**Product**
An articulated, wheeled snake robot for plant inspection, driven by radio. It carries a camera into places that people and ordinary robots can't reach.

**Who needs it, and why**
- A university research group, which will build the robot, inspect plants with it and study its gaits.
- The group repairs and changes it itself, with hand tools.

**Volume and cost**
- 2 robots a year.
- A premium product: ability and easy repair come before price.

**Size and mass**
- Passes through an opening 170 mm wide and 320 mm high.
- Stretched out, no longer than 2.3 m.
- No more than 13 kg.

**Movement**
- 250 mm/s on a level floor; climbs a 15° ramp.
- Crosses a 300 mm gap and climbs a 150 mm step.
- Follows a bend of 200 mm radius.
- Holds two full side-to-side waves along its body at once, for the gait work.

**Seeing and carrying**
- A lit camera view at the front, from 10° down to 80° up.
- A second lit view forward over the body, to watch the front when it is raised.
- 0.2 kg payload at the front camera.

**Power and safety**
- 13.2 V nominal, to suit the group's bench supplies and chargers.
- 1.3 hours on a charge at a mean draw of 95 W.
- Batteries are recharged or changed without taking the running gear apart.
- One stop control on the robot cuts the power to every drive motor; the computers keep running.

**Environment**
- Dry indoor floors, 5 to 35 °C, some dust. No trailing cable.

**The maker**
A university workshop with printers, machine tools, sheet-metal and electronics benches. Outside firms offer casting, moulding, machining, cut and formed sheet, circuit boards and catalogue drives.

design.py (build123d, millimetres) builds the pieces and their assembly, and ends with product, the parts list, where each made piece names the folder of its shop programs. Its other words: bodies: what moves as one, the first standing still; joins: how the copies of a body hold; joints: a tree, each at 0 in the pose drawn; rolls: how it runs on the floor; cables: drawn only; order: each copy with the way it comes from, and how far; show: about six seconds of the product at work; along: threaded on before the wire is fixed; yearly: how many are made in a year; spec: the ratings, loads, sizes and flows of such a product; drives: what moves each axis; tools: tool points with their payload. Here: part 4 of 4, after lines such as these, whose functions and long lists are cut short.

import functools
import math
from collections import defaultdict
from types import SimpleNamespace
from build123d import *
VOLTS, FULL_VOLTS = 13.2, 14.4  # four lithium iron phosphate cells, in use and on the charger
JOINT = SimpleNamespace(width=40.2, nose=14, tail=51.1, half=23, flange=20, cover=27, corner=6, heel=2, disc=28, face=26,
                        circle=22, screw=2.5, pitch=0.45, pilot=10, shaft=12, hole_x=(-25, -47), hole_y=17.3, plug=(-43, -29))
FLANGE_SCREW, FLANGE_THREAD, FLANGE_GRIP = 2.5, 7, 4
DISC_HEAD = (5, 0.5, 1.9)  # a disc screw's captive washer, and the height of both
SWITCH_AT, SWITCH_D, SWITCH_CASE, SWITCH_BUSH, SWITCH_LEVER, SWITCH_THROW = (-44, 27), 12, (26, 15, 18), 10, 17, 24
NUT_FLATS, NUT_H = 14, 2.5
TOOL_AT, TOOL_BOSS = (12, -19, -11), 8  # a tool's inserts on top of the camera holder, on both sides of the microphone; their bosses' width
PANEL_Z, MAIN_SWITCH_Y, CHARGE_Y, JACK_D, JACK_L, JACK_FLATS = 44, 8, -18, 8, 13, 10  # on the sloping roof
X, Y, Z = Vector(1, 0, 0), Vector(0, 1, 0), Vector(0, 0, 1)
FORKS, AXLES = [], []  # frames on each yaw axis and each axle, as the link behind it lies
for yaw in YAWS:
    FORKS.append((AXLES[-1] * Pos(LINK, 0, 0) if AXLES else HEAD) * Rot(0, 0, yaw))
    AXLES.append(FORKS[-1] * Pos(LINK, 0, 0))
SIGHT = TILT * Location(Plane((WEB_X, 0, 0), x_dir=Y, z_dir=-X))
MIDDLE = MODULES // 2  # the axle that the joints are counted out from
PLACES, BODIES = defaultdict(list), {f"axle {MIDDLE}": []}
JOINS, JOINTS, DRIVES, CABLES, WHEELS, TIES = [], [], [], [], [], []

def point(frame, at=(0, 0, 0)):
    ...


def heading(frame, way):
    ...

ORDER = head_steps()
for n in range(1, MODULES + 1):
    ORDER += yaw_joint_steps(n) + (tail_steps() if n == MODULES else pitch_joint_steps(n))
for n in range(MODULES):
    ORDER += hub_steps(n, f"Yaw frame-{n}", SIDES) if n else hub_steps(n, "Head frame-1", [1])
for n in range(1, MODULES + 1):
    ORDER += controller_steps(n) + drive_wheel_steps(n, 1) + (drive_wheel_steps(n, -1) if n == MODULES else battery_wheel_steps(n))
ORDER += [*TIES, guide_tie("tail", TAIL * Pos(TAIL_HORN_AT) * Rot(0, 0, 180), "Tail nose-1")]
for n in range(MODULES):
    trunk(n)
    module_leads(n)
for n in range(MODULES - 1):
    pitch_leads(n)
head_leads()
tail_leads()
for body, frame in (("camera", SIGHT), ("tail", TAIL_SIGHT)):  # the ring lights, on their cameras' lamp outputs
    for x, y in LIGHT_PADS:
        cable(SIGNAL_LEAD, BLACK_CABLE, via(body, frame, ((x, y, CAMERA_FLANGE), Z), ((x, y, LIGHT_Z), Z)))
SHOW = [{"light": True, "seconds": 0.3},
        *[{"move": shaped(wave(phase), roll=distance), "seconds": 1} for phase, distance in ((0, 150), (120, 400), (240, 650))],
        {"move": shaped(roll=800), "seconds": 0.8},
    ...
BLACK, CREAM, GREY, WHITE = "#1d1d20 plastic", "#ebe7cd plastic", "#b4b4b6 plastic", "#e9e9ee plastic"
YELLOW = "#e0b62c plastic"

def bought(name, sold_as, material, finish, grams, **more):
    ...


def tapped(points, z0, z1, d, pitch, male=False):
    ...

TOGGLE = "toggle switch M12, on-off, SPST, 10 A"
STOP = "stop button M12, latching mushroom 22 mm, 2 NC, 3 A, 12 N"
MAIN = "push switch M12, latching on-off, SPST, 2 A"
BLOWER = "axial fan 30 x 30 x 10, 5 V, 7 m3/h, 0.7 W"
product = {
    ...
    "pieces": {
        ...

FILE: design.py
        **bought("Battery plug", "XT30PW connector pair, right angle, 15 A", "PA6", YELLOW, 2),
        **bought("Trunk plug", "Micro-Fit 3.0 connector pair, 2 x 3, right angle, 5 A", "PA6", BLACK, 3),
        **bought("Controller", "microcontroller module with CAN and RS-485, 5 V, 0.3 W", "FR4", "green plastic", 7),
        **bought("Master controller", "microcontroller module with CAN and RS-485, master, 5 V, 0.3 W", "FR4", "green plastic", 7),
        **bought("Image computer", "computer module 65 x 30 with radio and aerial socket, 5 V, 2 W", "FR4", "green plastic", 16),
        **bought("Stick computer", "stick computer with radio and aerial socket, 5 V, 5 W", "ABS", BLACK, 60),
        **bought("Bus adapter", "USB to RS-485 adapter, 5 V, 0.1 W", "ABS", BLACK, 5),
        **bought("Supply plug", "micro USB B plug, moulded on its lead, 2 A", "PVC", BLACK, 1.5),
        **bought("Fan", BLOWER, "PBT-GF30", BLACK, 5.2), **bought("Fan rotor", BLOWER, "PBT-GF30", BLACK, 3.6),
        **bought("Charge socket", "DC panel socket 5.5 x 2.1, M8, 3 A", "brass", "nickel plated", 4, threads=tapped([(0, 0)], -8, 0, JACK_D, 0.75, True)),
        **bought("Socket nut", "panel nut M8 x 0.75", "brass", "nickel plated", 0.7, threads=tapped([(0, 0)], 0, NUT_H, JACK_D, 0.75)),
        **bought("Floor sensor", "infrared range and proximity sensor module, 5 V, 0.1 W", "FR4", "green plastic", 3),
        **bought("Camera", "USB camera 19 mm with M12 lens and lamp output, 5 V, 0.7 W", "aluminium", "#4c4670 paint", 18),
        **bought("Aerial", "adhesive block antenna 2.4 GHz", "ABS", BLACK, 4),
        **bought("Strip aerial", "adhesive strip antenna 2.4 GHz", "FR4", "green plastic", 1),
        **bought("Switch", TOGGLE, "brass", "nickel plated", 18, threads=tapped([(0, 0)], 0, SWITCH_BUSH, SWITCH_D, 0.75, True)),
        **bought("Switch lever", TOGGLE, "brass", "chrome", 3), **bought("Switch cap", "toggle switch cap 4 mm", "PVC", BLACK, 0.6),
        **bought("Main switch", MAIN, "PA6", BLACK, 7, threads=tapped([(0, 0)], -10, 0, SWITCH_D, 0.75, True)), **bought("Main button", MAIN, "PA6", BLACK, 0.4),
        **bought("Stop switch", STOP, "PA6", BLACK, 7, threads=tapped([(0, 0)], -10, 0, SWITCH_D, 0.75, True)),
        **bought("Stop button", STOP, "PA6", "#e6c229 plastic", 3),
        **bought("Panel nut", "panel nut M12 x 0.75", "brass", "nickel plated", 1.2, threads=tapped([(0, 0)], 0, NUT_H, SWITCH_D, 0.75)),
        **bought("Spacer", "aluminium round spacer 2.4 x 4 x 8, plain", "aluminium", "aluminium", 0.2),
        **bought("Cable tie", "cable tie 2.5 x 100", "PA6", BLACK, 0.1, flexible=True),
        **bought("Lead tie", "cable tie 2.5 x 60", "PA6", BLACK, 0.1, flexible=True),
        **bought("Trunk tie", "cable tie 2.5 x 120", "PA6", BLACK, 0.1, flexible=True),
        **bought("Stick tie", "cable tie 2.5 x 160", "PA6", BLACK, 0.3, flexible=True),
        **bought("Adapter tie", "cable tie 2.5 x 100", "PA6", BLACK, 0.2, flexible=True),
        **bought("Guide tie", "cable tie 2.5 x 100", "PA6", BLACK, 0.1, flexible=True),
        **bought("Saddle tie", "cable tie 2.5 x 100", "PA6", BLACK, 0.1, flexible=True),
        **bought("Grommet", "oval cable grommet, slit, for a 15 x 8 slot in 3 mm sheet", "rubber EPDM", "black rubber", 0.5),
        **bought("Limiter", "knurled compression limiter 2.7 x 4 x 4, heat-set", "brass", "brass", 0.23),
        **bought("Servo screw", "flanged button head socket screw M2.5 x 8", "steel", "blackened steel", 0.45,
                 threads=tapped([(0, 0)], 0, -8, FLANGE_SCREW, JOINT.pitch, True)),
        **bought("Disc screw", "button head socket screw M2.5 x 6 with captive washer", "steel", "blackened steel", 0.4,
                 threads=tapped([(0, 0)], 0, DISC_HEAD[1] - 6, JOINT.screw, JOINT.pitch, True)),
        "Insert": {"bought": "INSERT M3x4"}, "Long insert": {"bought": "INSERT M3x5.7"}, "Lid insert": {"bought": "INSERT M2x4"},
        "Clinch nut": {"bought": "CLINCH M3"},
        # the machine screws are bought with a nylon locking patch
        "Lid screw": {"bought": "ISO4762 M2x6", "finish": "zinc steel"}, "Plate screw": {"bought": "ISO4762 M2x10"},
        "Tilt screw": {"bought": "ISO4762 M2.5x10"}, "Drum screw": {"bought": "ISO4762 M2x5"},
        "Cup screw": {"bought": "ISO4762 M3x40"}, "Skid screw": {"bought": "ISO4762 M3x12", "finish": "blackened steel"}, "Cheek screw": {"bought": "ISO7380 M3x8"},
        "Board screw": {"bought": "TAPPING 2.2x6.5"}, "Ring screw": {"bought": "TAPPING 2.2x9.5"}, "Cover screw": {"bought": "TAPPING 2.2x13"},
        "Light screw": {"bought": "TAPPING 2.2x16"}, "Box screw": {"bought": "TAPPING 2.9x9.5"}, "Fan screw": {"bought": "TAPPING 2.9x16"},
    },
    "bodies": BODIES,
    "joins": JOINS,
    "joints": JOINTS,
    "drives": DRIVES,
    "cables": CABLES,
    "order": ORDER,
    "tools": [{"on": "Camera holder-1", "at": point(SIGHT, (0, *TOOL_AT[1:])), "payload_kg": 0.2}],
    "rolls": {"along": heading(AXLES[MIDDLE - 1], -X), "wheels": WHEELS},
    "show": SHOW,
    "spec": {"grams": 10700, "volts": VOLTS, "watts": 95, "run_hours": 1.3},
}
